Visit note, mast builder.

The customer hand-welds lattice mast sections and can't find welders. They want a fenced robotic arc welding cell with two work stations, so that one man loads while the robot welds. I expect about 20 cells a year from this trade. It is a middle-priced product: cost matters, but not ahead of safety.

- **Work:** sections 2,695 mm long with three 34 mm chords at 305 mm radius and 100 mm end flanges. A smaller section lies inside, with 28 mm chords at 155 mm radius. Other jobs weigh up to 250 kg a station, with the centre of mass up to 110 mm off the long axis. Seams lie all round and along the full length.
- **Robot:** our own build. It carries 8 kg on an ISO 9409-1-50-4-M6 face, plus a wire feeder on four M6 screws, 96 by 68 mm.
- **Changeover:** stations swapped within 5 s.
- **Weld return:** 400 A continuous from either station.
- **Place:** 6.5 by 4.8 m of floor, including the loader's controls; doors may swing over the aisle. No pit. Under 3 tonnes. A crane loads from one long side. The other needs a service way 1.6 m wide.
- **Surroundings:** a dry hall with spatter and grinding dust. The loader must be shielded from the arc.
- **Safety:** ISO 10218-2, 13855, 13857 and 14119. The fence must take a 500 N push at 1.1 m height.
- **Supply:** 400 V three-phase. Control cabinet, torch, feeder and power source are separate orders; ours ends at the plugs.

We have the usual machine builder's shop: machining, sheet metal, welding, painting, electrical and final assembly. Outside suppliers offer moulding, forging, casting, extrusion, stamping, gear cutting, printing, circuit boards and catalogue drives.

---

**1. What the work asks**

The load is 250 kg a station. I rate it for 128 mm off the axis, which gives 250 × 9.81 × 0.128 = 314 N m. The worst moment for the changeover is one station full and the other empty. Everything must turn above the floor, since there is no pit.

**2. Swapping 2.7 m of work in a 4.8 m deep plot**

- *Two fixed stations end to end:* the two masts alone take 5.4 m. One standing arm can't cover that, so it would need a floor track.
- *A turntable with a vertical axis:* with drives, each station is about 3.3 m long and reaches about 0.9 m from the middle. The swept circle is then about 3.8 m across, which leaves 1 m for arm, fence and loader.
- *A wheel with a level axis:* it sweeps only 1.98 m of depth. I choose this.

The wheel's axis is 1,200 mm high and the stations sit 550 mm from it. The screen reaches 990 mm out, so its edge passes 9 mm above the 200 mm high floor beam at the tail. At rest the robot's station stands 15° above level.

**3. A wheel that is driven at one end**

The sweep reducer sits in the head column. The tail runs in an expansion pillow block, which lets the long weldment grow. A 160 × 160 × 8 mm tube joins the two cross arms. It carries half the work's unbalance, about 830 N m, over 2,926 mm. That twists the tail station by 0.6 mm; a 100 × 5 tube would give 3.9 mm.

The beam is too long for our mill. Its flanges are therefore faced before welding, and slotted shims at each screw take up what the weld pulls.

**4. Keeping 400 A out of the bearings**

Current leaves each fixture through a copper-graphite brush on its tail shaft and a 120 mm² cable. Phenolic rings on both sides of the faceplate and a phenolic sleeve in the tail bearing isolate the fixture. Eight M10 screws clamp the rings at 45 kN each. Friction carries 8 × 45,000 × 0.15 × 0.055 = 2,970 N m, against the drive's 1,840 N m peak. A steel ring spreads the load to about 33 MPa, and a ceramic pin only clocks the plate. The 38% to spare has to cover the scatter of the screws' preload and the rings' creep, which is to be tested.

**5. An arm that reaches the far flange**

The far end of the work's axis lies 1,505 mm to the side of the waist, 784 mm across and 262 mm above the shoulder. That is 1,569 mm from the shoulder. Links of 870 and 814 mm give 1,684 mm; a 700 mm lower arm would leave the wrist 55 mm short of that point.

The roll axis is raised 150 mm and hollow, so the wrist's cables run through it. The forearm lies on one side of it. Base, turret and lower arm are cast iron. Elbow housing and forearm are A356 aluminium, because they sit far from the shoulder, which has to lift them.

**6. Torque needed against torque given**

Masses are estimates, and the 8 kg tool's centre is taken 100 mm ahead of the flange and 100 mm off its axis. Torque given is motor × ratio × efficiency, or the reducer's rating if that is lower.

| Axis | Needs, N m | Gives, N m |
|---|---|---|
| Sweep | 250 × 9.81 × 0.678 = 1,660, plus at most 981 from both fixtures, plus about 400 to speed up | 3,108 |
| Station | 314, plus at most 491 from a 200 kg fixture | 920 |
| Waist | acceleration only: full speed in about 0.4 s at peak | 412 |
| Shoulder | about 750, or 840 with a 10 kg feeder | 920 |
| Elbow | about 190 | 361 |
| Roll | about 32 | 56 |
| Bend | about 27 | 34 |
| Flange | 8, with the torch 100 mm off axis | 11 |

The station's reducer, rated at 1,225 N m, would fail on the sweep. All nine axes have brakes.

**7. Fixtures that stay shut upside down**

Eight ribs on a 100 mm square spine form open seats, loaded from above. Twelve straps hook 7 mm round two chords, so the work stays in even with a lever two turns slack.

**8. Guarding a loader who stands close**

A sheet steel screen turns with the wheel between the stations. A deck on the floor frame shuts the way under it.

A light curtain in the opening would stand only 0.42 m from the screen's sweep. ISO 13855 asks for at least 1,600 × 0.42 s = 672 mm there. Three floor scanners therefore do the guarding, from 672 + 1,100 + 100 = 1,872 mm out, and the curtain backs them up. The start post stands 2,010 mm from the sweep.

Two door leaves give the service way. Each has a guard lock, and a red button inside draws its bolt by hand. Restart needs a key that the person entering takes along.

**9. Cables that twist instead of wearing**

- *Waist:* four cables hang in a 320 mm loop in the pedestal and twist over about 1,100 mm.
- *Elbow:* a 32 mm hose makes a free loop of about 900 mm.
- *Wrist:* the last two cables lose their jackets and run as loose cores through a steel liner.
- *Stations:* cables pass through the hollow tail journal and along the beam.

**10. Making twenty a year**

At this number no moulding or stamping tool pays.

- *Frame, wheel, fixtures, fence:* S235 tube and plate, sawn, laser or flame cut, and welded. Hollow sections keep the mass down. Reducer seats are milled after welding.
- *Arm castings:* sand cast on one core each, with 3 mm of machining stock and drafted walls.
- *Shafts, root, wrist:* turned, then milled or drilled.
- *The arm's caps, hose clips, cable guides:* PA12 printed from powder, without tools.
- *Panes:* laser-cut from tinted welding-screen polycarbonate.
- *Bought:* servo motors, cycloidal and strain wave reducers, bearings, locks, scanners, plugs, rubber strips and clamping levers.

**11. Order of assembly**

1. Weld the head column and mill its seat. Weld both columns to the floor frame, then level and anchor it.
2. Fit the sweep drive, glue the lip on the deck, then fit the head arm with both station drives.
3. Bolt on the beam and tail arm, and shim them until the journal runs true. Shim the pillow block to the journal.
4. Fit screens and their cover strips, insulated faceplates and fixtures.
5. Join turret and base, set them on the pedestal, and build the arm outward from there.
6. Set posts and panels, and glue the rubber angles beside the posts. Hang the doors, fit the header and the strips round the leaves, then the safety devices.
7. Connect the cabinet, home the axes, set the arm's limits and the scanner fields, and test every stop.

For service, the turret's box lid comes off with the motor cables in place, and caps open the joints.

**12. Check against the brief**

- Work of 250 kg, 110 mm off axis: met by the station drives, rated to 128 mm, with at most 805 of 920 N m. Not yet shown for the sweep: it needs up to 3,041 of 3,108 N m, on estimated masses. Wheel and fixtures have to be weighed, and a stronger sweep motor chosen if they come out heavier.
- Seams along the full length: to be tested. The wrist's centre can reach both ends of the work's axis, but that doesn't prove torch access at each node.
- 8 kg: not yet shown on torque. With the feeder the shoulder needs about 840 of 920 N m, under a tenth to spare on a guess. The arm's real masses must settle whether its shoulder motor has to grow; the wrist bearings' tilting load is to be tested. Tool face and feeder pattern: met.
- Swap in 5 s: missed as the model moves. The wheel takes 4 s at 60°/s with 1 s ramps, but the arm must draw back first, in 1.2 s, which makes 5.2 s. That retreat must be cut to under 1 s, and the whole swap is then to be tested.
- 400 A: brush, cable and socket are rated 500 A; heating where the work touches its seats is to be tested.
- Floor: met for all that stands on it, about 5.8 by 4.3 m, but missed by the scanners' field. It reaches about 1.45 m past the opening, some 0.3 m beyond the 4.8 m plot, and round both rear corners, and that floor must be clear while the wheel turns. To the buyer: may the field take that floor? If not, a fixed fence along the plot's edge must keep people off it; the loader then walks in from the ends, and the crane lifts the work over. That fence's height, and how its ends are guarded, have still to be worked out. No pit: met.
- Under 3 tonnes: met by estimate, about 2.5 t.
- Crane side: met, about 3,010 mm clear for 2,695 mm of work. The seated work's tail end lines up with a curtain housing, so the crane brings it in above that, over 1,650 mm high. Service way: met, about 1,840 mm between the rubber angles at the hinges.
- Spatter and dust: foam collars, caps and a wrist shield are fitted; to be tested.
- Arc shielding: the screen's sheets alone would leave gaps of up to 14 mm at hub and arms and about 26 mm over the deck. Steel cover strips close the first to about 1 mm, but leave 6 mm over the beam's flange at the head. A lip of flame-resistant silicone rubber on the deck closes the other to about 3 mm. It ends at the tail's floor beam, where 10 mm stays open under the screen's last 60 mm. The lip bends if the screen touches it, and spatter will wear it. Stray light through the gaps that stay, past the screen's ends and under the floor frame is to be tested.
- Passers-by: clear panes wouldn't dim the arc, which can hurt the eyes of people who watch from outside. The panes are therefore tinted welding-screen polycarbonate to ISO 25980, which costs more and dims the view before a restart. Black rubber angles cover the 18 mm slots beside the posts, and the gaps of 6 mm at the door leaves' hinges and 10 mm over their tops. Two soft strips meet in the 8 mm between the leaves.
- Fence push: the post sees 500 × 1,090 / 11,700 = 47 MPa; the panes, the door leaves and the floor anchors are to be tested.
- Standards: to be tested. The 0.42 s stopping time is an assumption until measured.
- 400 V: met. Middle price: not costed.

Trade-offs I accept:

- With 250 kg, a spine sags up to about 1.9 mm at mid-length if its ends give no fixity, so heavy work needs seam tracking. This one stays open, as tracking isn't in the model or in our order. To the buyer: will it come with the power source?
- The bend motor runs at its 6,000 rpm limit at full axis speed.
- The arm can reach fence and screen, so the safety controller holds it to a space that ends short of both, by the stopping distance measured on site.

The model doesn't yet have the fence along the plot's edge.

design.py (build123d, millimetres) builds the pieces and their assembly, and ends with product, the parts list, where each made piece names the folder of its shop programs. Its other words: bodies: what moves as one, the first standing still; joins: how the copies of a body hold; joints: a tree, each at 0 in the pose drawn; stops: copies that meet at the end of a range; couples: gears, screws, belts and cables; cables: drawn only; order: each copy with the way it comes from, and how far; show: about six seconds of the product at work; stands: false if it is held, hung or bolted down; mounted: what a wall, door or bench holds; yearly: how many are made in a year; spec: the ratings, loads, sizes and flows of such a product; drives: what moves each axis; tools: tool points with their payload; tolerances: datums, sizes and fits that matter, by piece. Part 1 of 7:

FILE: design.py
"""Robotic arc welding cell: a six-axis arm on a pedestal, a two-station ferris-wheel positioner, and their fence."""

import functools
import math
from bisect import bisect
from collections import namedtuple
from contextlib import contextmanager
from itertools import accumulate

from build123d import *


CLEAR = {3: 3.4, 4: 4.5, 5: 5.5, 6: 6.6, 8: 9, 10: 11, 12: 13.5, 16: 17.5, 20: 22}  # clearance hole of each thread
PITCH = {3: 0.5, 4: 0.7, 5: 0.8, 6: 1, 8: 1.25, 10: 1.5, 12: 1.75, 16: 2, 20: 2.5, 25: 1.5}
SOCKET_HEAD = {3: (5.5, 2.5), 4: (7, 3), 5: (8.5, 4), 6: (10, 5), 8: (13, 6), 10: (16, 8), 12: (18, 10), 16: (24, 14), 20: (30, 17)}  # head, key
SLIP = 0.04  # play of a spigot in its seat, taken off the spigot
MILLED_SLIP = 0.2  # the same, where both are large and milled
LEAD = 0.5  # lead-in chamfer
EDGE_BREAK = 0.5  # on the free edges of sheets and strips
STOCK = 3  # machining stock on castings
SKIM = 2  # depth of the seats that are milled in a plate after welding
DOWEL, OUT_DOWEL, DOWEL_ROOM = (10, 30), (6, 20), 2  # of the bolted joints and of the gearheads' outputs, half in each piece
DIAMOND_HEAD, DIAMOND_LAND, DIAMOND_NARROW = (8, 10), 1.6, 6.5  # head of an output's dowel, its two lands, and its width toward the pilot
DIAMOND_SHANK, DIAMOND_PRESS, DIAMOND_ROOM = 9, 0.015, 0.3  # its shank's length and interference, and the room over its head
ZERO_MARK = (2.5, 1.5)  # dimple on each link that meets a notch in its reducer's rim at the axis's zero
DRAFT = 2
GATE, GATE_PROUD = 22, 1.5  # pad on a casting where its gate is milled off
PORT, SOCKET_BACK, SOCKET_FACE = 25, -14, 10  # M25 x 1.5 thread of the cable sockets, and the two faces of their insert
BUSH_HOLE, BUSH_WALL, BUSH_GRIP = 24, 10, 0.8  # rubber bushes where cables leave a tube or column
SAFETY_CABLE, STOP_CABLE = 6, 8  # of the sensors, scanner and light curtain, and of the locks and stop buttons
HEAD_BUNDLE, HEAD_HOLE, TAIL_BUNDLE = 22, 30, 13  # these cables together, where they enter the columns
CABLE_WAY = 18  # behind a lock or a button box, for a cable in and a cable out
P_CLIP, P_CLIP_BAND, P_CLIP_FOOT, P_CLIP_REACH = (24, 18), 12, 1.2, 19  # its eye outside and inside, its width, its two tabs together, and from its screw to its eye
P_CLIP_SCREW, P_CLIP_DEPTH = (5, 8), 10  # its screw, and the depth of the tapped hole
EARTH_INSIDE = 24  # length of the M8 earthing studs behind their collar
PACK, PACK_SLOT, PACK_THICK = 36, 13, 2  # slotted shims at each M12 screw of a long weldment, at their nominal thickness

# ---- Fence. Post centres; x runs along the door side, y away from it
FENCE_HEIGHT = 2100
WIDE_BAY, DOOR_BAY, SIDE_BAY, RETURN_BAY = 1400, 1960, 1195, 780
CELL_WIDTH, CELL_DEPTH = 2 * WIDE_BAY + DOOR_BAY, 3 * SIDE_BAY
POST, POST_WALL, POST_CAP = 60, 3, 3
Nut = namedtuple("Nut", "m hole head long thread")  # blind rivet nuts in the thin tubes
NUT_8, NUT_5, NUT_HEAD = Nut(8, 11, 12, 17, 8), Nut(5, 7, 7.9, 12.5, 5.5), 0.6
TAPPING_PILOT = {4.2: 3.3, 4.8: 3.8}
FOOT, FOOT_THICK, FOOT_REACH, FOOT_HOLE = 110, 10, 155, 40
GUSSET = (85, 130, 6)
FRAME, FRAME_WALL, BAR = 35, 2, 20
PANEL_FOOT, PANEL_HEIGHT, PANEL_GAP = 110, 1980, 40
PANEL_MID = PANEL_FOOT + PANEL_HEIGHT / 2
LINK_RISE = (-880, 0, 880)  # the three links of a panel's side, from its middle
LINK_D, LINK_WALL, LINK_PROUD = 16, 3.5, 5  # a link runs through its upright, and the screw bears on its end
PANE, PANE_INSET, PANE_HOLE = 2, 5, 6.6  # the pane has room to grow in its holes
PANE_SLOT = 18  # left between a fixed pane and its post, too narrow for an arm (ISO 13857)
STRIP, PANE_SCREW_INSET, PANE_PITCH, UPRIGHT_SCREWS = (15, 3), 27, 280, 7  # steel strips clamp each pane all round
NOTCH_INSET, NOTCH_ROOM = 19, 10  # a door's pane is cut back at its hinges, handle and target
HEADER, HEADER_WALL = 160, 3
OPENING = DOOR_BAY - POST
DOOR_WIDTH, DOOR_HEIGHT, DOOR_GAP = 940, 1820, 6
DOOR_MID, DOOR_Y = PANEL_FOOT + DOOR_HEIGHT / 2, (FRAME - POST) / 2
HINGE_D, HINGE_HALF, HINGE_PIN, HINGE_LIFT, HINGE_RING, HINGE_Z = 18, 60, 11, 43, 2, (260, 1770)
HANDLE_D, HANDLE_SPAN, HANDLE_RISE, HANDLE_BEND, HANDLE_Z, HARDWARE_INSET = 10, 170, 50, 15, 900, 11
SWITCH, SWITCH_PLATE, SWITCH_X, SWITCH_Z, SWITCH_HOLES = (64, 96, 36), (90, 130, 4), 95, 2005, ((-22, 0), (22, 0))
TARGET, TARGET_HOLES, TARGET_GAP, TARGET_LIP = (44, 14, 14), ((-14, 0), (14, 0)), 4, (26, 4)  # the switch reads its tag to 10
BOLT, BOLT_OUT, BOLT_STROKE, BOLT_GUIDE, BOLT_COLLAR = 8, 16, 12, 16, (12, 4)  # the switch's locking bolt
ESCAPE_SPOT, ESCAPE_SLEEVE, ESCAPE_THREAD, ESCAPE_HEX = (18, -30), 12, 9, (19, 6)  # each switch's escape release, through the header
ESCAPE_ROD, ESCAPE_COLLAR, ESCAPE_STROKE, ESCAPE_HEAD = 6, (9, 4), 10, (40, 14)
CLEAT, CLEAT_HOLES = (110, 140, 6), ((-30, -45), (-30, 45))  # behind the header
DOOR_STOP, MAGNET, MAGNET_X = (200, 48, 8), (32, 7), 60  # a pot magnet holds each leaf shut with about 45 N
SEAL, SEAL_Y = (12, 30, 2), DOOR_Y + FRAME / 2 + 0.2  # rubber angles that keep the arc's light in: leg, lip and wall; and where they stand behind the leaves
GATE_SEAL, HEADER_SEAL = FENCE_HEIGHT - HEADER - SEAL[1] - 2 - PANEL_FOOT, (OPENING - DOOR_STOP[0]) / 2 - 2  # their lengths there; the door stop shuts the middle
LEAF_SEAL = (10, 3.7)  # soft strips, 4 thick, on the leaves' free edges; drawn a little thinner, so that the leaves swing free
CURTAIN_FOOT, CURTAIN_TOP, CURTAIN_WIDE, CURTAIN_DEEP, CURTAIN_SHEET = 100, 1650, 60, 65, 3
BEAM_BAR, BEAM_BAR_Z, BEAM_BAR_OUT, BEAM_BAR_HOLES = (32, 30, 1500), (CURTAIN_FOOT + CURTAIN_TOP) / 2, 42, (-700, 700)  # light curtain, its beams from 150 to 1600
BEAM_BAR_SLOT = 6  # travel of the curtain's upper screw in its slot
STOP_BOX, STOP_Z, STOP_HOLES = (68, 68, 52), 1200, ((0, -24), (0, 24))
LEAD_OUT_Z = 60  # where safety cables leave a post
START_SPOT, START_POST_TOP, START_Z, START_STOP_Z = (-750, 4150), 917, 800, 880  # the loader's post, outside the scanners' field

# ---- Bought drives. Servo: flange face on z = 0, shaft toward +z
Servo = namedtuple("Servo", "side length spigot pcd m shaft nose torque watts top_rpm kg")
SERVO_40 = Servo(40, 82, 30, 46, 4, 8, 25, 0.32, 100, 6000, 0.6)
SERVO_60 = Servo(60, 96, 50, 70, 5, 11, 44, 0.64, 200, 6000, 1.3)
SERVO_100 = Servo(100, 150, 80, 115, 6, 19, 32, 3.2, 1000, 5000, 5)
SERVO_130 = Servo(130, 185, 110, 145, 8, 22, 42, 9.5, 2000, 4000, 10.5)
SERVO_180 = Servo(180, 270, 114, 200, 12, 35, 58, 21, 4400, 3000, 24)
# Cycloidal gearhead: flange seat on z = 0, output toward +z, motor on its back; offset moves the motor off a hollow axis
Cyclo = namedtuple("Cyclo", "od flange pcd m body depth out_z out_d out_pcd out_m out_count pilot bore offset ratio rated kg motor")
CYCLO_42 = Cyclo(159, 16, 145, 6, 130, 65, 36, 100, 76, 8, 8, 40, 0, 0, 141, 412, 7.5, SERVO_100)
CYCLO_125 = Cyclo(221, 20, 202, 8, 182, 85, 44, 144, 110, 10, 8, 60, 0, 0, 121, 1225, 19, SERVO_130)
CYCLO_380 = Cyclo(295, 24, 274, 10, 250, 120, 55, 205, 160, 12, 16, 80, 0, 0, 185, 3724, 52, SERVO_180)
CYCLO_HOLLOW = Cyclo(310, 20, 290, 8, 270, 70, 35, 200, 160, 12, 8, 90, 50, 76, 161, 980, 36, SERVO_100)
CASE_SCREWS, PILOT_HIGH, LIP_GRIP = 12, 6, 0.14
PLUG, PLUG_LONG, PLUG_THREAD, PLUG_HOLE = 26, 75, 10, 30  # M23 plug of the station and shoulder motors, and the holes that it passes
WRIST_PLUG, WRIST_PLUG_HIGH, WRIST_PLUG_THREAD, WRIST_PLUG_OUTLET = 13, 10, 4, (11, 12)  # angled plug of the flange motor
# Hollow strain wave reducer with its crossed roller bearing, in the same frame
Wave = namedtuple("Wave", "size od flange pcd m body depth out_z tail bore shaft out_d out_pcd out_m in_d in_pcd in_m ratio rated grams")
WAVE_17 = Wave(17, 84, 7, 74, 3, 64, 28.5, 20, 35.5, 19, 24, 54, 40, 3, 32, 25.5, 3, 50, 16, (680, 200, 120))
WAVE_20 = Wave(20, 95, 8, 84, 3, 74, 25.5, 19, 31.5, 21, 26, 62, 46, 4, 34, 27.5, 3, 80, 34, (938, 276, 120))
WAVE_32 = Wave(32, 147, 11, 132, 5, 115, 32.5, 25, 39.5, 36, 44, 97, 72, 5, 54, 45, 4, 50, 76, (3060, 900, 400))
WAVE_SCREWS, WAVE_PILOT = 8, 3

# ---- Positioner. Its long sizes are the cell's x; across it, plates lie in the cell's y and z about the sweep axis
SWEEP_Y, SWEEP_Z = 2170, 1200
STATION_RADIUS, STATION_TILT = 550, 15
BED_WIDE, PAD, PAD_THICK, PAD_OUT, ANCHOR_OUT = 1060, (200, 200), 20, 580, 555
JACK_X = 60  # M16 holes for the screws that level the frame on site
SILL, SILL_WALL, SILL_CAP, SILL_X = (200, 180), 8, 6, (540, 750, 4220)
BED_TOP = PAD_THICK + SILL[1]
RUNNER, RUNNER_WALL, RUNNER_Y, RUNNER_Z = (120, 120), 6, 450, 120
RUNNER_FROM, RUNNER_TO = SILL_X[1] + SILL[0] / 2, SILL_X[2] - SILL[0] / 2
SHELF, SHELF_TOP = (170, 130, 8), 150  # on the loading side's runner, under the wheel's sweep
SCANNER, SCANNER_WINDOW, SCANNER_HIGH, SCANNER_FOOT = (112, 110, 80), (72, 96, 40), 135, (150, 110, 4)  # it scans 250 above the floor
SCANNER_HOLES = [(x * 66, y * 40) for x in (-1, 1) for y in (-1, 1)]
SCANNER_OUT, SHELF_HUG = 110, 32  # from a rear corner post's middle to its scanner, on the diagonal, and half the notch in its shelf
DECK, DECK_RAIL_Y, RUNNER_TOP = (420, 3), 130, RUNNER_Z + RUNNER[1] / 2  # it shuts the way under the screen, from the loading side's runner
DECK_LIP = (24, 24, 3)  # silicone rubber angle on the deck's edge; the screen passes 2 over it
SOLE, COLUMN_WIDE = 20, 360
COLUMN_FOOT = BED_TOP + SOLE
HEAD_BACK, HEAD_FACE, HEAD_TOP, HEAD_PLATE, HEAD_SIDE, HEAD_COVER = 420, 840, 1380, 30, 10, 3
HEAD_SIDE_Y = COLUMN_WIDE / 2 - 10
HEAD_SEAT = HEAD_FACE - SKIM
HEAD_COVER_Z = (300, 800, 1300)
PORT_Z, ENTRY_Z, EARTH_Z = (400, 470, 540, 610, 680), 330, 740  # sockets, the way in for the fence's cables, and the earthing stud on the far side of both columns
SENSOR_RADIUS, SENSOR_ANGLE, SENSOR_GAP, FLAG_RADIUS, FLAG_WIDE = 180, 225, 2, 195, 12  # one flag, and an end sensor at each end of its half turn
TAIL_X, TAIL_TUBE, TAIL_WALL, TAIL_PORT_X, TAIL_PORT = 4280, (150, 350), 8, 4322, 48
HAND_HOLE, HAND_HOLE_Z, HAND_HOLE_RIM = (80, 400, 20), 505, 18  # in the tail column, behind the plate that carries its sockets
BLOCK_X, BLOCK_HIGH, BLOCK_BOLTS, BLOCK_WIDE, BLOCK_FOOT, BLOCK_LONG = 4240, 89, 232, 78, 35, 292  # pillow block UCP 216
SHIM, BLOCK_SLOT = 3, 6  # the block is shimmed and slid to where the journal lies
HUB_FROM, HUB_FLANGE, HUB_D, HUB_TUBE, HUB_WALL, HUB_PORT_X = HEAD_SEAT + CYCLO_380.out_z, 20, 236, 220, 8, 960
FACEPLATE_X, FACEPLATE_D, FACEPLATE_THICK = 1170, 740, 20
INSULATOR, INSULATOR_GAP = (150, 4), 5  # phenolic ring on each side of a faceplate, and the air round the gearhead's pilot
SCREW_SLEEVE, CLAMP_RING, WASHER = (13, 10.4, 15), (144, 66, 12), (23, 10.5, 2.5)  # on the faceplates' M10 screws
HEAD_ARM_FACE, HEAD_ARM_THICK, HEAD_ARM_END = FACEPLATE_X - CYCLO_125.out_z, 40, 132
HEAD_ARM_BACK = HEAD_ARM_FACE + SKIM - HEAD_ARM_THICK
ARM_MIDDLE = 150
TAIL_ARM_FACE, TAIL_ARM_THICK, TAIL_ARM_END = 4100, 50, 72
BEAM, BEAM_WALL, BEAM_FLANGE, BEAM_PCD, BEAM_HOLE, BEAM_PORT_X = 160, 8, 22, 260, 100, 3800
BEAM_FROM, BEAM_TO = HEAD_ARM_FACE + PACK_THICK + BEAM_FLANGE, TAIL_ARM_FACE - PACK_THICK - BEAM_FLANGE
BEAM_SEAT = 2 * (ARM_MIDDLE + PACK) + 18  # on the head arm, with room to slip the shims in
BEAM_SPIGOT, BEAM_DOWEL = (190, 8), [(BEAM_PCD / 2, 0)]  # they locate both arms on the beam
JOURNAL_D, JOURNAL_BORE, JOURNAL_PILOT, JOURNAL_FLANGE, JOURNAL_PCD = 80, 54, 70, (170, 18), 135
TAIL_BEARING = (60, 110, 28)  # 2212, self-aligning
TAIL_SLEEVE_BORE, TAIL_SLEEVE_FLANGE = 54, 3  # phenolic, between a tail shaft and its bearing
FLOAT = 3  # the tail shafts' shoulders stand this far off their bearings, for the scatter and the heat of the long weldments
TAIL_CAP, TAIL_CAP_PCD = (140, 50), 124
TAIL_SHAFT_D, TAIL_SHAFT_BORE, TAIL_FLANGE, TAIL_PCD = 70, 42, (130, 15), 100
BRUSH_HOLES, WELD_CABLE = ((54, -14), (54, 14)), 20  # weld return, H01N2-D of 120 square mm
WELD_CLIP, WELD_BEND = (26, WELD_CABLE), 3 * WELD_CABLE  # the eye of its P-clips, and the radius that it is laid to
BEAM_CLIP_X, ARM_CLIP = 3965, (250, 62)  # screws of the clips that hold it clear of the turning fixture, on the beam and on the tail arm
CAN_D, CAN_WALL, CAN_FLANGE, CAN_PCD, CAN_LONG = 200, 3, (252, 5), 232, 240  # motor cover
STATION_CABLE = 12
SCREEN_X, SCREEN_LONG, SCREEN_HIGH, SCREEN_SHEET = 2590, 3180, 990, 2
SCREEN_BAR = 12  # the flat bar that a screen stands on
SCREEN_GAP = 8  # between its sheets and the hub, the arms and the journal
SCREEN_TUBE, SCREEN_NOTCH, SCREEN_RIBS = 40, (190, 170), (-1320, -660, 0, 660, 1320)
SCREEN_BOLTS = [x + side * SCREEN_TUBE for x in SCREEN_RIBS for side in (-1, 1)]

# ---- Fixture and work, about the station's axis; +x of these outlines points to the screen
WORK_FROM, WORK_LONG = FACEPLATE_X + FACEPLATE_THICK, 2695
CHORDS = ((305, 34, 100), (155, 28, 80))  # radius of the three chords, their diameter, their flanges
CHORD_ANGLES, BRACE = (60, 180, 300), 12
SPINE, SPINE_WALL, SPINE_OUT, SPINE_FOOT, SPINE_BOLTS = 100, 5, 250, (110, 200, 20), ((-30, -76), (30, -76), (-30, 76), (30, 76))
SPINE_DOWELS = ((0, -76), (0, 76))
WORK_KG, WORK_OFFSET = 250, 128  # rated load of a station on top of its fixture, and how far off the axis it may lie
CRANK_X, CRANK_THICK = 3980, 20
RIB, RIB_X = 15, [1330 + 335 * k for k in range(8)]
RIB_LUG = [(-270, -46), (-258, -106), (-238, -106), (-226, -47)]  # under each rib's long finger
STRAP, STRAP_ARM, STRAP_HOLE = (52, 26, 20), 35, 9.5  # clamp strap: heel, height and width; from its stud to the pin in its heel; room to rock on the stud
STRAP_HOOK, STRAP_NOSE = (41, 7), 62  # from the stud to the hook's 45 degree flank, the hook's depth, and to the end of the ramp before it

# ---- The straps' clamping lever
CLAMPING_LEVER_L = 63  # lever length, from the axis to the tip
CLAMPING_LEVER_D = 8  # thread diameter
CLAMPING_LEVER_STUD = 40  # stud length below the seat
CLAMPING_LEVER_HUB = 18.5  # hub diameter
CLAMPING_LEVER_COLLAR = 13  # diameter of the insert's seat
CLAMPING_LEVER_SEAT = 6  # height of the insert below the hub
CLAMPING_LEVER_HH = 26  # height of the hub's top over the seat
CLAMPING_LEVER_H = 39  # height of the lever's tip over the seat
CLAMPING_LEVER_LIFT = 3.5  # lift that frees the teeth

# ---- Arm, from the middle of its foot; it faces +y
ARM_X, ARM_Y = CELL_WIDTH / 2, 855
PEDESTAL_HIGH, PEDESTAL_TUBE, PEDESTAL_WALL, PEDESTAL_SOLE, PEDESTAL_TOP, PEDESTAL_PCD = 520, 350, 10, (490, 20), (480, 37), 430
PEDESTAL_BORE, PEDESTAL_SPIGOT = 290, (346, 3)
SHOULDER_Y, SHOULDER_Z, LOWER_ARM, ROLL_RISE, FOREARM, WRIST = 150, 560, 870, 150, 800, 190
BASE_FOOT, BASE_PCD, BASE_DRUM, BASE_HIGH, BASE_WALL, BASE_ROOF = (472, 25), 424, 364, 150, 12, 20
BASE_DOWEL = [(0, BASE_PCD / 2)]
BASE_PAD_Y, BASE_PAD_WALL, BASE_SIGNAL, BASE_POWER, BASE_EARTH = -192, 14, (-52, 82), (32, 80), (-52, 46)
HARNESS_FLANGE, HARNESS_CUTOUT, HARNESS_HOLES = (93, 43, 4), (60, 35, 6.5), [(x * 41.5, y * 16) for x in (-1, 1) for y in (-1, 1)]  # heavy-duty connector, size 10B
BASE_CLIP_X, TURRET_CLIP_X, WAIST_LOOP = 120, 49, 320  # clips of the waist's cables under both roofs, and how far their loop hangs into the pedestal
TURRET_FOOT = BASE_HIGH + CYCLO_HOLLOW.out_z
TURRET_D, TURRET_TOP, TURRET_ROOF, MOTOR_HATCH, HOSE_PORT = 336, 314, 14, 140, (104, -30)
BOX_WIDE, BOX_BACK, BOX_FRONT, BOX_TOP, BOX_FLOOR, BOX_WALL, LID = 230, -305, -172, 300, 214, 14, 3
BOX_Y = (BOX_BACK + BOX_FRONT) / 2
LID_HOLES = [(x * 104, y * 56) for x in (-1, 1) for y in (-1, 1)]
LID_PORTS, LID_PORT, MOTOR_CABLE = [(x, 44) for x in (18, -6, -30, -54)], 12, 8
RELEASE_SPOTS, RELEASE_HOLE = [(22 * k, -34) for k in range(-3, 4)], 12.2  # brake release buttons: one an axis, and one that enables them
COLLAR, COLLAR_SQUEEZE = 12, 0.27  # foam rings that keep dust out round the waist and shoulder motors
BOARD, BOARD_THICK, BOARD_CORNER, BOARD_X, STANDOFF = (86, 84), 1.6, 2, 47, 10
BOARD_HOLES = [(x * 38, y * 37) for x in (-1, 1) for y in (-1, 1)]
LUG_AT, LUG_THICK, LUG_LONG = (0, -12), 0.8, 18  # the turret's earthing screw, between the boards
TERMINAL_FOOT, TERMINAL_BODY, TERMINAL_PITCH, TERMINAL_POLES = (24, 84, 3), (18, 64, 18), 5, 12  # motor terminals, three tiers
BRAKE_PLUGS = {"supply": (-24, -34), "commands": (-16, -19), "buttons": (17, -19), **{axis: (12 * k - 30, 28) for k, axis in enumerate(("shoulder", "waist", "elbow", "roll", "bend", "flange"))}}
MEASURING_PLUGS = {"trunk": (-22, -37), **{axis: (11 * k - 22, 32) for k, axis in enumerate(("shoulder", "waist", "elbow", "bend", "flange"))}, "roll": (30, 17)}
LOWER_IN, LOWER_OUT, LOWER_MID, LOWER_WALL, LOWER_WEB = 148, 246, 200, 9, 18
SHOULDER_SEAT, ELBOW_SEAT = LOWER_IN - CYCLO_125.out_z, LOWER_IN - CYCLO_42.out_z
SHOULDER_HATCH, ELBOW_HATCH, HATCH_RIM = 136, 96, 16
CLIP_Z, CLIP_Y, CLIP_X, HOSE, HOSE_HOLE = (170, 690), 30, 241, 32, 35
LOOP_RISE, LOOP_LEAN = 34, 30  # the upper clip holds the hose so far off its seat, and leans it out into its loop round the elbow
ELBOW_CABLE, WRIST_CABLE = 10, 9  # hybrid servo cables of axis 3 and of axes 4 to 6
STRAND, STRANDS, BUNDLE = 3, 5, 8.2  # loose cores of axes 5 and 6: phases with earth, brake with protector, and three screened pairs
ELBOW_BACK, ELBOW_BOSS, ELBOW_WINDOW, ELBOW_WALL = -108, 172, 140, 8
FEEDER_PAD, FEEDER_Y, FEEDER_TOP = (120, 100), 70, 236  # flat top of the elbow housing, for the wire feeder
FEEDER_HOLES = [(x * 48, y * 34) for x in (-1, 1) for y in (-1, 1)]
ROLL_SEAT, ROLL_FLANGE, ROLL_BORE, CORE_HOLE = 205, 8, 122, 42
ELBOW_PORT, ELBOW_PORT_BOSS = (0, 154, 22), 48  # the hose enters in front, in the one sector that never passes the lower arm
GLAND, GLAND_BORE, GLAND_THREAD, GLAND_BODY, GLAND_NUT = 32, 25, 12, 34, (42, 8, 22)  # its M32 x 1.5 fitting; diameter and lengths of the two nuts
GLAND_BEND, GLAND_ANGLE = 40, 45
GLAND_DIP = 30  # the fitting is locked so far below level, which keeps the hose out of the rolling forearm's way
ROLL_STATOR, ROLL_ROTOR, ROLL_STACK = 76, (36, 48), (-83, -58)  # frameless motor, from the reducer's seat
ROLL_BEARING, ROLL_END, ROLL_BRAKE, ROLL_BRAKE_PCD, ROLL_ENCODER = (35, 47, 7), -104, (86, 24), 74, (50, 12)  # bearing 61807
ROLL_SHAFT_BORE, LINER, JUNCTION_HIGH, JUNCTION_ANGLE = 30, (28, 1.5), 12, 60
LINER_LIP, STEADY, STEADY_PLAY, STEADY_ANGLE = 2, (38, 16, 24), 0.3, 300  # the liner's shoulder; its tail bearing, across and from and to behind the brake
ROOT_FROM, ROOT_TO, ROOT_D, ROOT_BORE, ROOT_FLOOR, ROOT_WINDOW = ROLL_SEAT + WAVE_32.out_z, 360, 140, 112, 14, 32
ROOT_BOLTS = [(y, z) for y in (258, 300, 345) for z in (-39.5, 39.5)]
ROOT_DOWELS = ((280, -39.5), (322, 39.5))
ROOT_DOWEL, ROOT_DOWEL_POSITION = 5, 0.02  # their holes are reamed in the set-up that cuts the joint's face
FORE_COVER_CLEAR = 4.8  # ISO 273 coarse for M4, as the long cover is printed
ROOT_BRACKET = (280, 330)  # M6 holes on top, for the torch hose's bracket
FORE_IN, FORE_FLOOR, FORE_OUT, FORE_MID, FORE_COVER = -52, -62, -104, -88, 26
BEND_MOTOR_Y, FORE_PORT_Y, BELT_X, BELT_WIDE, BELT_PITCH, PULLEY_TEETH = 314, 271, -89.5, 9, 3, (32, 40)
PULLEY_PILOT = (40, 3)  # collar that centres the large pulley on the reducer's input
FORE_PORT, FORE_CLIPS, CLIP_RISE = 18, ((388, 0), (700, 0)), 6.5
GUIDE_TUBE, GUIDE_BRIDGE, GUIDE_LEG, GUIDE_EYE = (18, 12), (39, 44), (-56, -40), (-30, 58)  # cable guide, from the bend axis and the forearm's floor
GUIDE_HOLES, GUIDE_WIDE, GUIDE_RIB = [(-45, side * 13) for side in (-1, 1)], 26, (6, 9)  # two ribs beside the cable, wide and high
FORE_COVER_HOLES = [(y, s * z) for y, z in ((400, 47), (600, 41), (812, 46)) for s in (-1, 1)]
WRIST_D, WRIST_BACK, WRIST_FLAT_TO, WRIST_MOTOR_Y, WRIST_WALL = 92, -44, 52, 96, 8
WRIST_POCKET, WRIST_FLOOR = (-32, 58, 8.5), -24  # rear end, width, corner
SHIELD_POST, SHIELD_SPOTS = 55, [(z, y) for z in (26, 80) for y in (-24, 24)]  # a plate sunk in the pocket keeps spatter off the motor
TOOL_D, TOOL_THICK, TOOL_PCD, TOOL_PILOT = 63, 12, 50, 31.5  # ISO 9409-1-50-4-M6
WRIST_SEAT = WRIST - TOOL_THICK - WAVE_17.out_z

# ---- The brake release button
PUSH_BARREL, PUSH_HEAD, PUSH_FACE = (12, 12), (14, 1.5), (9, 0.3)  # diameters and lengths: M12 x 0.75 barrel, head, button
PUSH_DEPTH, PUSH_TABS, PUSH_NUT = 18, (5, 5), (14, 3)  # behind the panel's front; tabs apart and long; nut across flats and high

# Sections of the flowing links: along, across from and to, x from and to, fullness, parting
TURRET_ROWS = [(225, 45, 150, -55, 60, 2.5, 0), (300, 18, 205, -82, 92, 3, 0), (420, 20, 258, -58, 99, 4, 0), (SHOULDER_Z, 25, 275, -34, 98, 5, 0),
               (SHOULDER_Z + 1, 25, 275, -34, 98, 5, 0), (SHOULDER_Z + 125, 25, 275, -34, 98, 5, 0)]
LOWER_ROWS = [(-100, -100, 100, 158, 240, 4, LOWER_MID), (20, -100, 100, 158, 240, 4, LOWER_MID), (170, -84, 84, 154, 240, 3.5, LOWER_MID),
              (450, -72, 72, 152, 240, 3, LOWER_MID), (700, -66, 66, 154, 240, 3.5, LOWER_MID), (850, -74, 74, 158, 240, 4, LOWER_MID),
              (LOWER_ARM + 74, -74, 74, 158, 240, 4, LOWER_MID)]
ELBOW_ROWS = [(-135, -80, 108, -100, 100, 6, 0), (-50, -94, 118, -104, 104, 6, 0), (60, -92, 120, -104, 104, 6, 0), (150, -30, 130, -80, 80, 4, 0)]
ROLL_ROWS = [(0, 70, 224, -78, 78, 6, 0), (60, 60, 228, -82, 82, 6, 0), (115, 60, 230, -82, 82, 5, 0), (160, 68, 229, -79, 79, 2.3, 0),
             (ROLL_SEAT - ROLL_FLANGE + STOCK + 3, 73, 227, -77, 77, 2, 0)]
FORE_ROWS = [(234, -62, 62, -109, -56, (4, 6), FORE_MID), (370, -62, 62, -109, -56, (4, 6), FORE_MID), (430, -56, 56, -109, -36, (2.6, 6), FORE_MID),
             (600, -50, 50, -109, -44, (2.6, 6), FORE_MID), (700, -50, 50, -109, -54, (3, 6), FORE_MID), (785, -60, 60, -109, -56, (4, 6), FORE_MID),
             (FOREARM + 60, -60, 60, -109, -56, (4, 6), FORE_MID)]
FORE_HOLLOW = [(400, -24, 24, -75, -54, 2.5, -66), (445, -29, 29, -75, -44, 2.5, -66), (600, -26, 26, -75, -52, 2.5, -66), (690, -22, 22, -75, -60, 2.5, -66)]
FORE_ROOM = [(250, 47), (356, 47), (410, 37), (600, 33), (720, 33), (770, 39)]  # the belt's room: along, half width

UP, DOWN = (Align.CENTER, Align.CENTER, Align.MIN), (Align.CENTER, Align.CENTER, Align.MAX)


# ================================================================ Lofted bodies

def section(x, y0, y1, z0, z1, n, mid, slope, side):
    """The outline across X at x: y0 to y1 wide at height mid, z0 to z1 high. n: 2 an ellipse, 3 full, 6 nearly square; (above, below) if they differ. Both halves lean in from mid by slope, the draft."""
    y, half, edges = (y0 + y1) / 2, (y1 - y0) / 2, []
    for high, power in zip((z1 - mid, z0 - mid), n if isinstance(n, tuple) else (n, n)):
        if abs(high) < 1e-6:
            edges.append(Edge.make_line((x, y1, mid), (x, y0, mid)))
            continue
        lean = min(slope * abs(high), 0.6 * half)
        turns = [k * math.pi / 400 for k in range(401)]
        rise = [abs(math.sin(t)) ** (2 / power) if 0 < k < 400 else 0 for k, t in enumerate(turns)]
        fine = [Vector(x, y + (half - lean * r) * math.copysign(abs(math.cos(t)) ** (2 / power), math.cos(t)), mid + high * r) for t, r in zip(turns, rise)]
        run = [0, *accumulate((b - a).length for a, b in zip(fine, fine[1:]))]
        spots = [(bisect(run, s := run[-1] * k / 12) - 1, s) for k in range(1, 12)]
        points = [fine[0], *(fine[i] + (fine[i + 1] - fine[i]) * ((s - run[i]) / (run[i + 1] - run[i])) for i, s in spots), fine[-1]]
        ways = [Vector(0, -lean, way * high).normalized() * (run[-1] / 12) for way in (1, -1)]
        edges.append(Edge.make_spline(points, ways, parameters=list(range(13)), scale=False))
    return Wire([edges[side < 0], Edge.make_line((x, y0, mid), (x, y1, mid))] if side else edges)


def rounded(s, depth, how):
    """Rows that close the end s over depth: a "dome", a barrel about "y" or "z" (which narrows at its tip, for draft), or "flat" with an edge of that radius."""
    x, y0, y1, z0, z1, n, mid = s
    y, out = (y0 + y1) / 2, []
    for f in (0.12, 0.2, 0.3, 0.4, 0.5, 0.6, 0.7, 0.8, 0.87, 0.93, 0.97, 0.99, 1):
        fy, fz = {"dome": (f, f), "y": (1, f), "z": (f, 1 - (1 - f) ** 4 * 1.3), "flat": (1, 1)}[how]
        edge = abs(depth) * (1 - f) * (how == "flat")
        out.append((x + depth * (1 - math.sqrt(1 - f * f)), y + (y0 - y) * fy + edge, y + (y1 - y) * fy - edge, mid + (z0 - mid) * fz + edge, mid + (z1 - mid) * fz - edge, n, mid))
    return out


def even(rows):
    """Rows at even steps, on curves that pass through the given ones and never overshoot them: a loft through uneven sections bulges."""
    flat = [(*r[:5], *(r[5] if isinstance(r[5], tuple) else (r[5], r[5])), r[6]) for r in rows]
    steps = [math.hypot(b[0] - a[0], max(abs(v - u) for u, v in zip(a[1:5], b[1:5]))) for a, b in zip(flat, flat[1:])]
    rates = [[(v - u) / h for u, v in zip(a, b)] for a, b, h in zip(flat, flat[1:], steps)]
    slopes = [rates[0], *([2 * p * q / (p + q) if p * q > 0 else 0 for p, q in zip(a, b)] for a, b in zip(rates, rates[1:])), rates[-1]]
    out, count = [], min(max(round(sum(steps) / 15), 20), 40)
    for i in range(count):
        s, k = i * sum(steps) / (count - 1), 0
        while k < len(steps) - 1 and s > steps[k]:
            s, k = s - steps[k], k + 1
        t, h = s / steps[k], steps[k]
        r = [(1 + 2 * t) * (1 - t) ** 2 * a + t * (1 - t) ** 2 * h * p + t * t * (3 - 2 * t) * b + t * t * (t - 1) * h * q for a, b, p, q in zip(flat[k], flat[k + 1], slopes[k], slopes[k + 1])]
        out.append((*r[:5], (r[5], r[6]), r[7]))
    return out


def laid(rows, wall, start, end, past):
    rows = [(*r[:5], r[5] if len(r) > 5 else 2.5, r[6] if len(r) > 6 else (r[3] + r[4]) / 2) for r in rows]
    if wall:
        slope = lambda k, i: (rows[min(k + 1, len(rows) - 1)][i] - rows[max(k - 1, 0)][i]) / (rows[min(k + 1, len(rows) - 1)][0] - rows[max(k - 1, 0)][0])
        rows = [(r[0], *(r[i] + wall * math.hypot(1, slope(k, i)) * (1 if i % 2 else -1) for i in range(1, 5)), *r[5:]) for k, r in enumerate(rows)]
    for way, how in ((1, start), (-1, end)):
        first, rest = (rows[0], rows[1:]) if way > 0 else (rows[-1], rows[-2::-1])
        first = (first[0] + way * (wall if how else -past * bool(wall)), *first[1:])
        rows = ((rounded(first, way * max(how[0] - wall, 1), how[1]) if how else [first]) + rest)[::way]
    return even(rows)


def body(rows, wall=0.0, start=None, end=None, side=0, past=1.0, draft=1.5, at=Plane.XY):
    """A smooth solid along X through rows (x, y0, y1, z0, z1, n, mid); n and mid may be left off; mid = z0 (a flat bottom) is for solid bodies with square or dome ends only.
    start, end: (depth, "dome", "y", "z" or "flat") closes that end inside the first or last x, round or with an edge radius, and the next row lies further in than depth; None cuts it square and leaves it open.
    With wall: the room inside, which runs past an open end. side: 1 or -1 gives only what lies above or below mid; a room then reaches 1 past it, so that a half shell is the one less the other. at: where X, Y and Z lie."""
    rows = [(*r[:6], r[6] - side * bool(wall)) for r in laid(rows, wall, start, end, past)]
    near = [(rows[max(k - 1, 0)], rows[min(k + 1, len(rows) - 1)]) for k in range(len(rows))]
    steep = [min(math.hypot(1, max(abs(b[1] - a[1]), abs(b[2] - a[2])) / (b[0] - a[0])), 4) for a, b in near]
    return Solid.make_loft([at * section(*r, math.tan(math.radians(draft)) * s, side) for r, s in zip(rows, steep)])


# ================================================================ Features

def facing(origin, z, x=None):
    """A frame at origin whose z points along z."""
    return Location(Plane(origin, x_dir=x or ((0, 1, 0) if z[0] else (1, 0, 0)), z_dir=z))


def level(z):
    return Pos(0, 0, z)


def under(z):
    """A frame at height z that looks down; its x is the piece's."""
    return facing((0, 0, z), (0, 0, -1))


def polar(radius, angle):
    return radius * math.cos(math.radians(angle)), radius * math.sin(math.radians(angle))


def ring(pcd, count, start=0):
    return [polar(pcd / 2, start + 360 * k / count) for k in range(count)]


CENTRE = [(0, 0)]


def holes(at, spots, d, depth):
    """Round holes that go depth into the face at."""
    with Locations(at), Locations(*spots):
        Cylinder(d / 2, depth, align=DOWN, mode=Mode.SUBTRACT)


def seat(at, d, depth):
    """A bore with its lead-in."""
    holes(at, CENTRE, d, depth)
    with Locations(at):
        Cone(d / 2, d / 2 + LEAD, LEAD, align=DOWN, mode=Mode.SUBTRACT)


def skim(at, d, stock=STOCK + 2):
    """Faces a round pad down to at."""
    with Locations(at):
        Cylinder(d / 2, stock, align=UP, mode=Mode.SUBTRACT)


def zero_notch(d, z0, z1):
    """Along a rim of diameter d, toward +y."""
    with Locations((0, d / 2, z0)):
        Box(1, 2, z1 - z0, align=UP, mode=Mode.SUBTRACT)


def zero_mark(at, proud=0):
    """proud: how far a cast face may stand above at."""
    holes(at * level(proud), CENTRE, ZERO_MARK[0], ZERO_MARK[1] + proud)


def sleeve(outer, inner, z0, z1, mode=Mode.ADD):
    """A ring about z, or a disc if inner is 0."""
    with BuildSketch(Plane.XY.offset(z0)) as outline:
        Circle(outer / 2)
        if inner:
            Circle(inner / 2, mode=Mode.SUBTRACT)
    extrude(outline.sketch, z1 - z0, mode=mode)


def turn(profile):
    """Revolves corners (diameter, z) about z; a third number chamfers that corner."""
    points = []
    for before, corner, after in zip(profile[-1:] + profile[:-1], profile, profile[1:] + profile[:1]):
        here = Vector(corner[0] / 2, corner[1])
        points += [here + (Vector(p[0] / 2, p[1]) - here).normalized() * corner[2] for p in (before, after)] if len(corner) > 2 else [here]
    with BuildSketch(Plane.XZ) as outline:
        with BuildLine():
            Polyline(*points, close=True)
        make_face()
    revolve(outline.sketch, Axis.Z)


def box_tube(w, h, wall, z0, z1):
    """Hollow section along z, with the mill's corner radius of two walls."""
    with BuildSketch(Plane.XY.offset(z0)) as outline:
        RectangleRounded(w, h, 2 * wall)
        RectangleRounded(w - 2 * wall, h - 2 * wall, wall, mode=Mode.SUBTRACT)
    extrude(outline.sketch, z1 - z0)


def plate(w, h, thick, corner=3):
    with BuildSketch() as outline:
        RectangleRounded(w, h, corner)
    extrude(outline.sketch, thick)


def rounded_outline(corners, radius):
    """A face through corners, all of them rounded."""
    with BuildSketch() as outline:
        with BuildLine():
            Polyline(*corners, close=True)
        make_face()
        fillet(outline.vertices(), radius)
    return outline.sketch


def link_outline(discs):
    """A face round a row of discs (x, radius), joined by their common tangents."""
    with BuildSketch() as outline:
        for x, radius in discs:
            with Locations((x, 0)):
                Circle(radius)
        for (a, ra), (b, rb) in zip(discs, discs[1:]):
            s = (ra - rb) / (b - a)
            c = math.sqrt(1 - s * s)
            Polygon((a + ra * s, -ra * c), (b + rb * s, -rb * c), (b + rb * s, rb * c), (a + ra * s, ra * c), align=None)
    return outline.sketch


def boss(at, d, back):
    """A drafted round boss, d across at its end face at, that reaches back into a casting."""
    return at * Solid.make_cone(d / 2 + back * math.tan(math.radians(DRAFT)), d / 2, back, Plane.XY.offset(-back))


def pad(at, w, h, corner, back):
    """The same, as a rounded rectangle."""
    grow = back * math.tan(math.radians(DRAFT))
    with BuildPart() as block:
        for z, g in ((-back, grow), (0, 0)):
            with BuildSketch(Plane.XY.offset(z)):
                RectangleRounded(w + 2 * g, h + 2 * g, corner + g)
        loft(ruled=True)
    return at * block.part


def plain_tube(w, h, wall, length):
    with BuildPart() as tube:
        box_tube(w, h, wall, 0, length)
    return tube.part


def plain_plate(w, h, thick, spots=(), d=0, corner=3):
    with BuildPart() as flat:
        plate(w, h, thick, corner)
        if spots:
            holes(level(thick), spots, d, thick)
    return flat.part


def plain_ring(outer, inner, z0, z1):
    with BuildPart() as band:
        sleeve(outer, inner, z0, z1)
    return band.part


# ================================================================ Standard parts

def make_screw(m, length):
    """ISO 4762."""
    head, key = SOCKET_HEAD[m]
    with BuildPart() as screw:
        turn([(0, -length), (m, -length, 0.1 * m), (m, 0), (head, 0), (head, m, 0.1 * m), (0, m)])
        with BuildSketch(Plane.XY.offset(m)):
            RegularPolygon(key / 2, 6, major_radius=False)
        extrude(amount=-0.55 * m, mode=Mode.SUBTRACT)
    return screw.part


def make_set_screw(m, length):
    """ISO 4026."""
    with BuildPart() as screw:
        turn([(0, -length), (m, -length, 0.1 * m), (m, 0), (0, 0)])
        with BuildSketch():
            RegularPolygon(m / 4, 6, major_radius=False)
        extrude(amount=-0.4 * length, mode=Mode.SUBTRACT)
    return screw.part


def make_tapping_screw(d, length):
    """Pan head."""
    with BuildPart() as screw:
        turn([(0, -length), (0.2 * d, -length), (d, 0.8 * d - length), (d, 0), (1.9 * d, 0), (1.9 * d, 0.48 * d), (1.25 * d, 0.83 * d), (0, 0.83 * d)])
        with BuildSketch(Plane.XY.offset(0.83 * d)):
            RegularPolygon(0.35 * d, 6, major_radius=False)
        extrude(amount=-0.45 * d, mode=Mode.SUBTRACT)
    return screw.part


def make_dowel(d, length):
    """ISO 2338."""
    with BuildPart() as pin:
        turn([(0, 0), (d, 0, 0.1 * d), (d, length, 0.1 * d), (0, length)])
    return pin.part


def make_diamond_pin(shank):
    """DIN 6321 form C. Its head stands on z = 0 and bears only along y, so that it clocks a piece without fighting the pilot."""
    (d, head), stem, land, narrow = DIAMOND_HEAD, OUT_DOWEL[0] + DIAMOND_PRESS, DIAMOND_LAND / 2, DIAMOND_NARROW / 2
    with BuildPart() as pin:
        turn([(0, -shank), (stem, -shank, LEAD), (stem, 0), (d - SLIP, 0), (d - SLIP, head, LEAD), (0, head)])
        with BuildSketch():
            Circle(d)
            Polygon((narrow, 0), (land, d / 2), (-land, d / 2), (-narrow, 0), (-land, -d / 2), (land, -d / 2), align=None, mode=Mode.SUBTRACT)
        extrude(amount=head, mode=Mode.SUBTRACT)
    return pin.part


def make_shim_pack():
    """Its slot opens toward -x; the foils as one body."""
    with BuildPart() as pack:
        plate(PACK, PACK, PACK_THICK)
        with BuildSketch(), Locations((-PACK / 2, 0)):
            SlotCenterToCenter(PACK, PACK_SLOT)
        extrude(amount=PACK_THICK, mode=Mode.SUBTRACT)
    return pack.part


def make_rivet_nut(n):
    """With a reduced head; drawn as it is before it is set."""
    body, end = n.hole - 0.1, NUT_HEAD - n.long
    with BuildPart() as nut:
        turn([(n.m, end), (body, end, 0.4), (body, 0), (n.head, 0), (n.head, NUT_HEAD), (1.12 * n.m, NUT_HEAD), (1.12 * n.m, end + n.thread), (n.m, end + n.thread)])
    return nut.part


def make_earth_stud():
    """The site's bonding lead goes on its outer end and the cable's earth core on its inner one; their nuts and lugs are left off."""
    with BuildPart() as stud:
        turn([(0, -EARTH_INSIDE), (8, -EARTH_INSIDE, 0.8), (8, 22, 0.8), (0, 22)])
        with BuildSketch():
            RegularPolygon(6.5, 6, major_radius=False)
        extrude(amount=6)
    return stud.part


def make_grommet():
    with BuildPart() as grommet:
        turn([(MOTOR_CABLE, -LID - 2), (LID_PORT + 1.6, -LID - 2, 1), (LID_PORT + 1.6, -LID), (LID_PORT, -LID), (LID_PORT, 0), (LID_PORT + 6, 0), (LID_PORT + 6, 3, 1), (MOTOR_CABLE, 3)])
    return grommet.part


def make_bush(hole, bore, wall):
    """Rubber, with a flange before the wall and a barb behind it; without a bore it is a plug."""
    body = hole + BUSH_GRIP
    with BuildPart() as bush:
        turn([(bore, -wall - 3), (hole - 1, -wall - 3), (hole + 1.6, -wall), (body, -wall), (body, 0), (hole + 6, 0), (hole + 6, 2, 0.5), (bore, 2)])
    return bush.part


P_CLIP_EYE, WELD_CLIP_EYE = [Pos(0, -P_CLIP_REACH, outer / 2) for outer, _ in (P_CLIP, WELD_CLIP)]


def make_p_clip(outer, bore):
    """DIN 3016-1. Its screw is at the origin, and the cable runs along x; band and rubber lining as one body."""
    with BuildPart() as clip:
        with BuildSketch(Plane.YZ):
            with Locations((-P_CLIP_REACH, 0)):
                Rectangle(P_CLIP_REACH + P_CLIP_BAND / 2, P_CLIP_FOOT, align=Align.MIN)
            with Locations((-P_CLIP_REACH, outer / 2)):
                Circle(outer / 2)
                Circle(bore / 2, mode=Mode.SUBTRACT)
        extrude(amount=P_CLIP_BAND / 2, both=True)
        holes(level(P_CLIP_FOOT), CENTRE, CLEAR[P_CLIP_SCREW[0]], P_CLIP_FOOT)
    return clip.part


def p_clip_holes(seats, depth=P_CLIP_DEPTH):
    for at in seats:
        holes(at, CENTRE, P_CLIP_SCREW[0], depth)


def make_harness_socket():
    """Bulkhead housing with its insert; the contacts and the locking levers are left off."""
    wide, high, corner = HARNESS_CUTOUT
    with BuildPart() as socket:
        plate(*HARNESS_FLANGE, 4)
        plate(73, HARNESS_FLANGE[1], 29, 6)
        plate(wide - 3, high - 2, -BASE_PAD_WALL - 2, corner)
        with BuildSketch(Plane.XY.offset(29)):
            RectangleRounded(66, 36, 3)
        extrude(amount=-14, mode=Mode.SUBTRACT)
        holes(level(HARNESS_FLANGE[2]), HARNESS_HOLES, CLEAR[4], HARNESS_FLANGE[2])
    return socket.part


def make_socket():
    """Keyed round cable socket, M25 x 1.5; the contacts in its insert are left off."""
    with BuildPart() as socket:
        turn([(0, SOCKET_BACK), (PORT, SOCKET_BACK, 1), (PORT, 0), (30, 0), (30, 26, 1), (20, 26), (20, SOCKET_FACE), (0, SOCKET_FACE)])
        with BuildSketch():
            RegularPolygon(16, 6, major_radius=False)
        extrude(amount=5)
        with Locations((15, 0, 26)):
            Box(3, 3, 12, align=DOWN, mode=Mode.SUBTRACT)
    return socket.part


def make_standoff(length):
    with BuildPart() as standoff:
        with BuildSketch():
            RegularPolygon(2.75, 6, major_radius=False)
        extrude(amount=length)
        Cylinder(1.5, 6, align=DOWN)
        holes(level(length), CENTRE, 3, 7)
    return standoff.part


# ---- Servo motors. From the flange back: bearing, winding, bearing, brake, resolver
def servo_rooms(s):
    """z from and to of: front bearing, winding, rear bearing, brake, resolver."""
    return [(round(-a * s.length), round(-b * s.length)) for a, b in ((0.11, 0.03), (0.52, 0.15), (0.63, 0.55), (0.80, 0.66), (0.95, 0.85))]


def servo_flange(s):
    return round(0.11 * s.side) + 2


def servo_plug(s):
    """Where the motor's cable plugs in, on the side of its end cap."""
    return (0.47 * s.side, 0, min(round(-0.91 * s.length), servo_rooms(s)[3][0] - 10))


def servo_boss(s):
    """Diameter of that socket."""
    return round(s.length / 8)


def servo_key(s):
    """Width of the shaft's key, and how far its back stands from the axis."""
    width = {8: 3, 11: 4, 19: 6, 22: 6, 35: 10}[s.shaft]
    return width, s.shaft / 2 + 0.4 * width


def make_servo_case(s):
    front, winding, rear, brake, resolver = servo_rooms(s)
    cap, flange = brake[0] - 3, servo_flange(s)
    with BuildPart() as case:
        turn([(0, -s.length), (0.7 * s.side, -s.length, 2), (0.7 * s.side, cap), (s.side - 2, cap, 1), (s.side - 2, 0), (s.spigot - SLIP, 0), (s.spigot - SLIP, 3, LEAD), (0, 3)])
        with BuildSketch():
            Rectangle(s.side, s.side)
            Circle(s.pcd / 2 + 1.1 * s.m, mode=Mode.INTERSECT)
        extrude(amount=-flange)
        with Locations(facing(servo_plug(s), (1, 0, 0))):
            Cylinder(servo_boss(s) / 2, 0.2 * s.side, align=DOWN)
        holes(level(0), ring(s.pcd, 4, 45), s.m if s.side < 100 else CLEAR[s.m], flange)
        holes(level(3), CENTRE, s.shaft + 3, 3 - resolver[0] + 1)
        for (z0, z1), d in ((front, 0.48), (winding, 0.86), (rear, 0.48), (brake, 0.8), (resolver, 0.56)):
            sleeve(d * s.side, 0, z0, z1, Mode.SUBTRACT)
    return case.part


def make_servo_rotor(s):
    _, winding, _, _, resolver = servo_rooms(s)
    key, back = servo_key(s)
    with BuildPart() as rotor:
        turn([(0, resolver[0]), (s.shaft, resolver[0]), (s.shaft, winding[0] + 2), (0.5 * s.side, winding[0] + 2), (0.5 * s.side, winding[1] - 2),
              (s.shaft, winding[1] - 2), (s.shaft, s.nose, LEAD), (0, s.nose)])
        with Locations((back / 2, 0, s.nose - 2)):
            Box(back, key, 0.5 * s.nose, align=DOWN)
    return rotor.part


def make_servo_stator(s):
    return plain_ring(0.86 * s.side, 0.5 * s.side + 1.2, *servo_rooms(s)[1])

def make_servo_bearing(s):
    z0, z1 = servo_rooms(s)[0]
    return plain_ring(0.48 * s.side, s.shaft + 0.06, 0, min(z1 - z0, servo_rooms(s)[2][1] - servo_rooms(s)[2][0]))


def make_servo_brake(s):
    return plain_ring(0.8 * s.side, s.shaft + 0.6, *servo_rooms(s)[3])


def make_servo_resolver(s):
    return plain_ring(0.56 * s.side, s.shaft + 0.6, *servo_rooms(s)[4])


def make_motor_plug():
    """Its long coupling sleeve reaches out through a station motor's can; the contacts are left off."""
    boss, end = servo_boss(SERVO_130), PLUG_LONG - PLUG_THREAD
    with BuildPart() as plug:
        turn([(0, 0), (boss, 0), (boss, -PLUG_THREAD, 0.4), (PLUG, -PLUG_THREAD, 0.4), (PLUG, end - 8), (STATION_CABLE + 6, end), (0, end)])
    return plug.part


WRIST_PLUG_MOUTH = facing((0, -WRIST_PLUG_OUTLET[1], WRIST_PLUG_HIGH - WRIST_PLUG / 2), (0, -1, 0))


def make_wrist_plug():
    """Its outlet looks toward the motor's back; the contacts are left off."""
    d, long = WRIST_PLUG_OUTLET
    with BuildPart() as plug:
        turn([(0, -WRIST_PLUG_THREAD), (WRIST_PLUG, -WRIST_PLUG_THREAD, 0.4), (WRIST_PLUG, WRIST_PLUG_HIGH, LEAD), (0, WRIST_PLUG_HIGH)])
        with Locations(WRIST_PLUG_MOUTH):
            Cylinder(d / 2, long, align=DOWN)
        holes(level(0), CENTRE, servo_boss(SERVO_40), WRIST_PLUG_THREAD)
    return plug.part


# ---- Cycloidal gearheads. Lobes, ring pins and gear teeth are left off
def cyclo_layers(c):
    """Heights from the output down: under the output disc, the lobed discs, the holding disc, the planets, and on the back wall."""
    return [c.out_z - round(f * (c.out_z + c.depth)) for f in (0.26, 0.48, 0.6, 0.7, 0.82)]


def cyclo_sizes(c):
    """Diameter of the room in the case, of the crankshafts' circle, of a crank, and of the sun gear."""
    return c.body - 18, 0.62 * c.out_d, round(0.16 * c.out_d), c.bore + 20 if c.bore else c.motor.shaft + 12


def output_dowel(c):
    """Between two screws of the output."""
    return [polar(c.out_pcd / 2, 180 / c.out_count)]


def output_dowel_hole(at, c):
    """In the piece that lies on the output face at."""
    depth = OUT_DOWEL[1] / 2 + DOWEL_ROOM
    holes(at * level(depth), output_dowel(c), OUT_DOWEL[0], depth)


def make_cyclo_case(c):
    room, back, top, s = cyclo_sizes(c)[0], cyclo_layers(c)[4], c.out_z - 3, c.motor
    with BuildPart() as case:
        turn([(0, -c.depth), (c.body - SLIP, -c.depth, 1), (c.body - SLIP, 0), (c.od, 0, LEAD), (c.od, c.flange, LEAD), (c.body, c.flange), (c.body, top, 1), (room, top), (room, back), (0, back)])
        holes(level(c.flange), ring(c.pcd, CASE_SCREWS), CLEAR[c.m], c.flange)
        zero_notch(c.od, 0, c.flange)
        zero_notch(c.body, c.flange, top)
        motor = Pos(c.offset, 0) * under(-c.depth)
        holes(motor, CENTRE, s.spigot, 4)
        holes(motor, CENTRE, s.shaft + 14, c.depth)
        holes(motor, ring(s.pcd, 4, 45), s.m, 2 * s.m + 2)
        if c.bore:
            holes(level(back), CENTRE, c.bore + 8.2, c.depth)
    return case.part


def make_cyclo_carrier(c):
    disc, lobes, hold, _, _ = cyclo_layers(c)
    _, circle, crank, _ = cyclo_sizes(c)
    with BuildPart() as carrier:
        turn([(0, disc), (c.out_d, disc), (c.out_d, c.out_z, LEAD), (c.pilot - SLIP, c.out_z), (c.pilot - SLIP, c.out_z + PILOT_HIGH, 1), (0, c.out_z + PILOT_HIGH)])
        sleeve(c.out_d, 0, hold, lobes)
        with Locations(level(lobes)), Locations(*ring(circle, 3, 60)):
            Cylinder(crank * 0.7, disc - lobes, align=UP)
        holes(level(lobes), ring(circle, 3), crank, lobes - hold)
        holes(level(c.out_z), ring(c.out_pcd, c.out_count), c.out_m, 2 * c.out_m)
        holes(level(c.out_z), output_dowel(c), DIAMOND_HEAD[0], DIAMOND_HEAD[1] + DIAMOND_ROOM)
        if c.bore:
            sleeve(c.bore + 8, 0, -c.depth + 5, disc)
            holes(level(c.out_z + PILOT_HIGH), CENTRE, c.bore, c.out_z + c.depth + PILOT_HIGH)
    return carrier.part


def make_cyclo_disc(c):
    top, lobes, *_ = cyclo_layers(c)
    room, circle, crank, _ = cyclo_sizes(c)
    thick = (top - lobes - 1) / 2
    with BuildPart() as disc:
        sleeve(room - 1, c.bore + 14, 0, thick)
        holes(level(thick), ring(circle, 3), crank, thick)
        holes(level(thick), ring(circle, 3, 60), 1.4 * crank + 4, thick)
    return disc.part


def make_cyclo_crank(c):
    disc, _, hold, planets, _ = cyclo_layers(c)
    _, circle, crank, sun = cyclo_sizes(c)
    with BuildPart() as shaft:
        sleeve(crank, 0, hold - 1, disc)
        sleeve(circle - sun - 1, 0, planets + 1, hold - 1)
    return shaft.part


def make_cyclo_bearing(c):
    _, lobes, hold, _, _ = cyclo_layers(c)
    return plain_ring(cyclo_sizes(c)[0], c.out_d + 0.06, 0, lobes - hold - 1)


def make_cyclo_seal(c):
    """Its lip is drawn at its free size."""
    room, top = cyclo_sizes(c)[0], c.out_z - 3
    grip = round(LIP_GRIP * (room - c.out_d), 1)
    with BuildPart() as seal:
        turn([(room, top - 7), (room, top), (c.out_d + grip, top), (c.out_d - grip, top - 4), (c.out_d - grip, top - 5), (c.out_d + grip, top - 7)])
    return seal.part


def make_cyclo_pinion(c):
    """In the motor's frame, keyed on its shaft."""
    _, _, hold, planets, _ = cyclo_layers(c)
    s, (key, back) = c.motor, servo_key(c.motor)
    top = (planets if c.bore else hold - 0.5) + c.depth
    with BuildPart() as pinion:
        sleeve(s.shaft + 12, s.shaft, 5, top)
        with Locations((back / 2 + 0.1, 0, 5)):
            Box(back + 0.2, key, top, align=UP, mode=Mode.SUBTRACT)
    return pinion.part
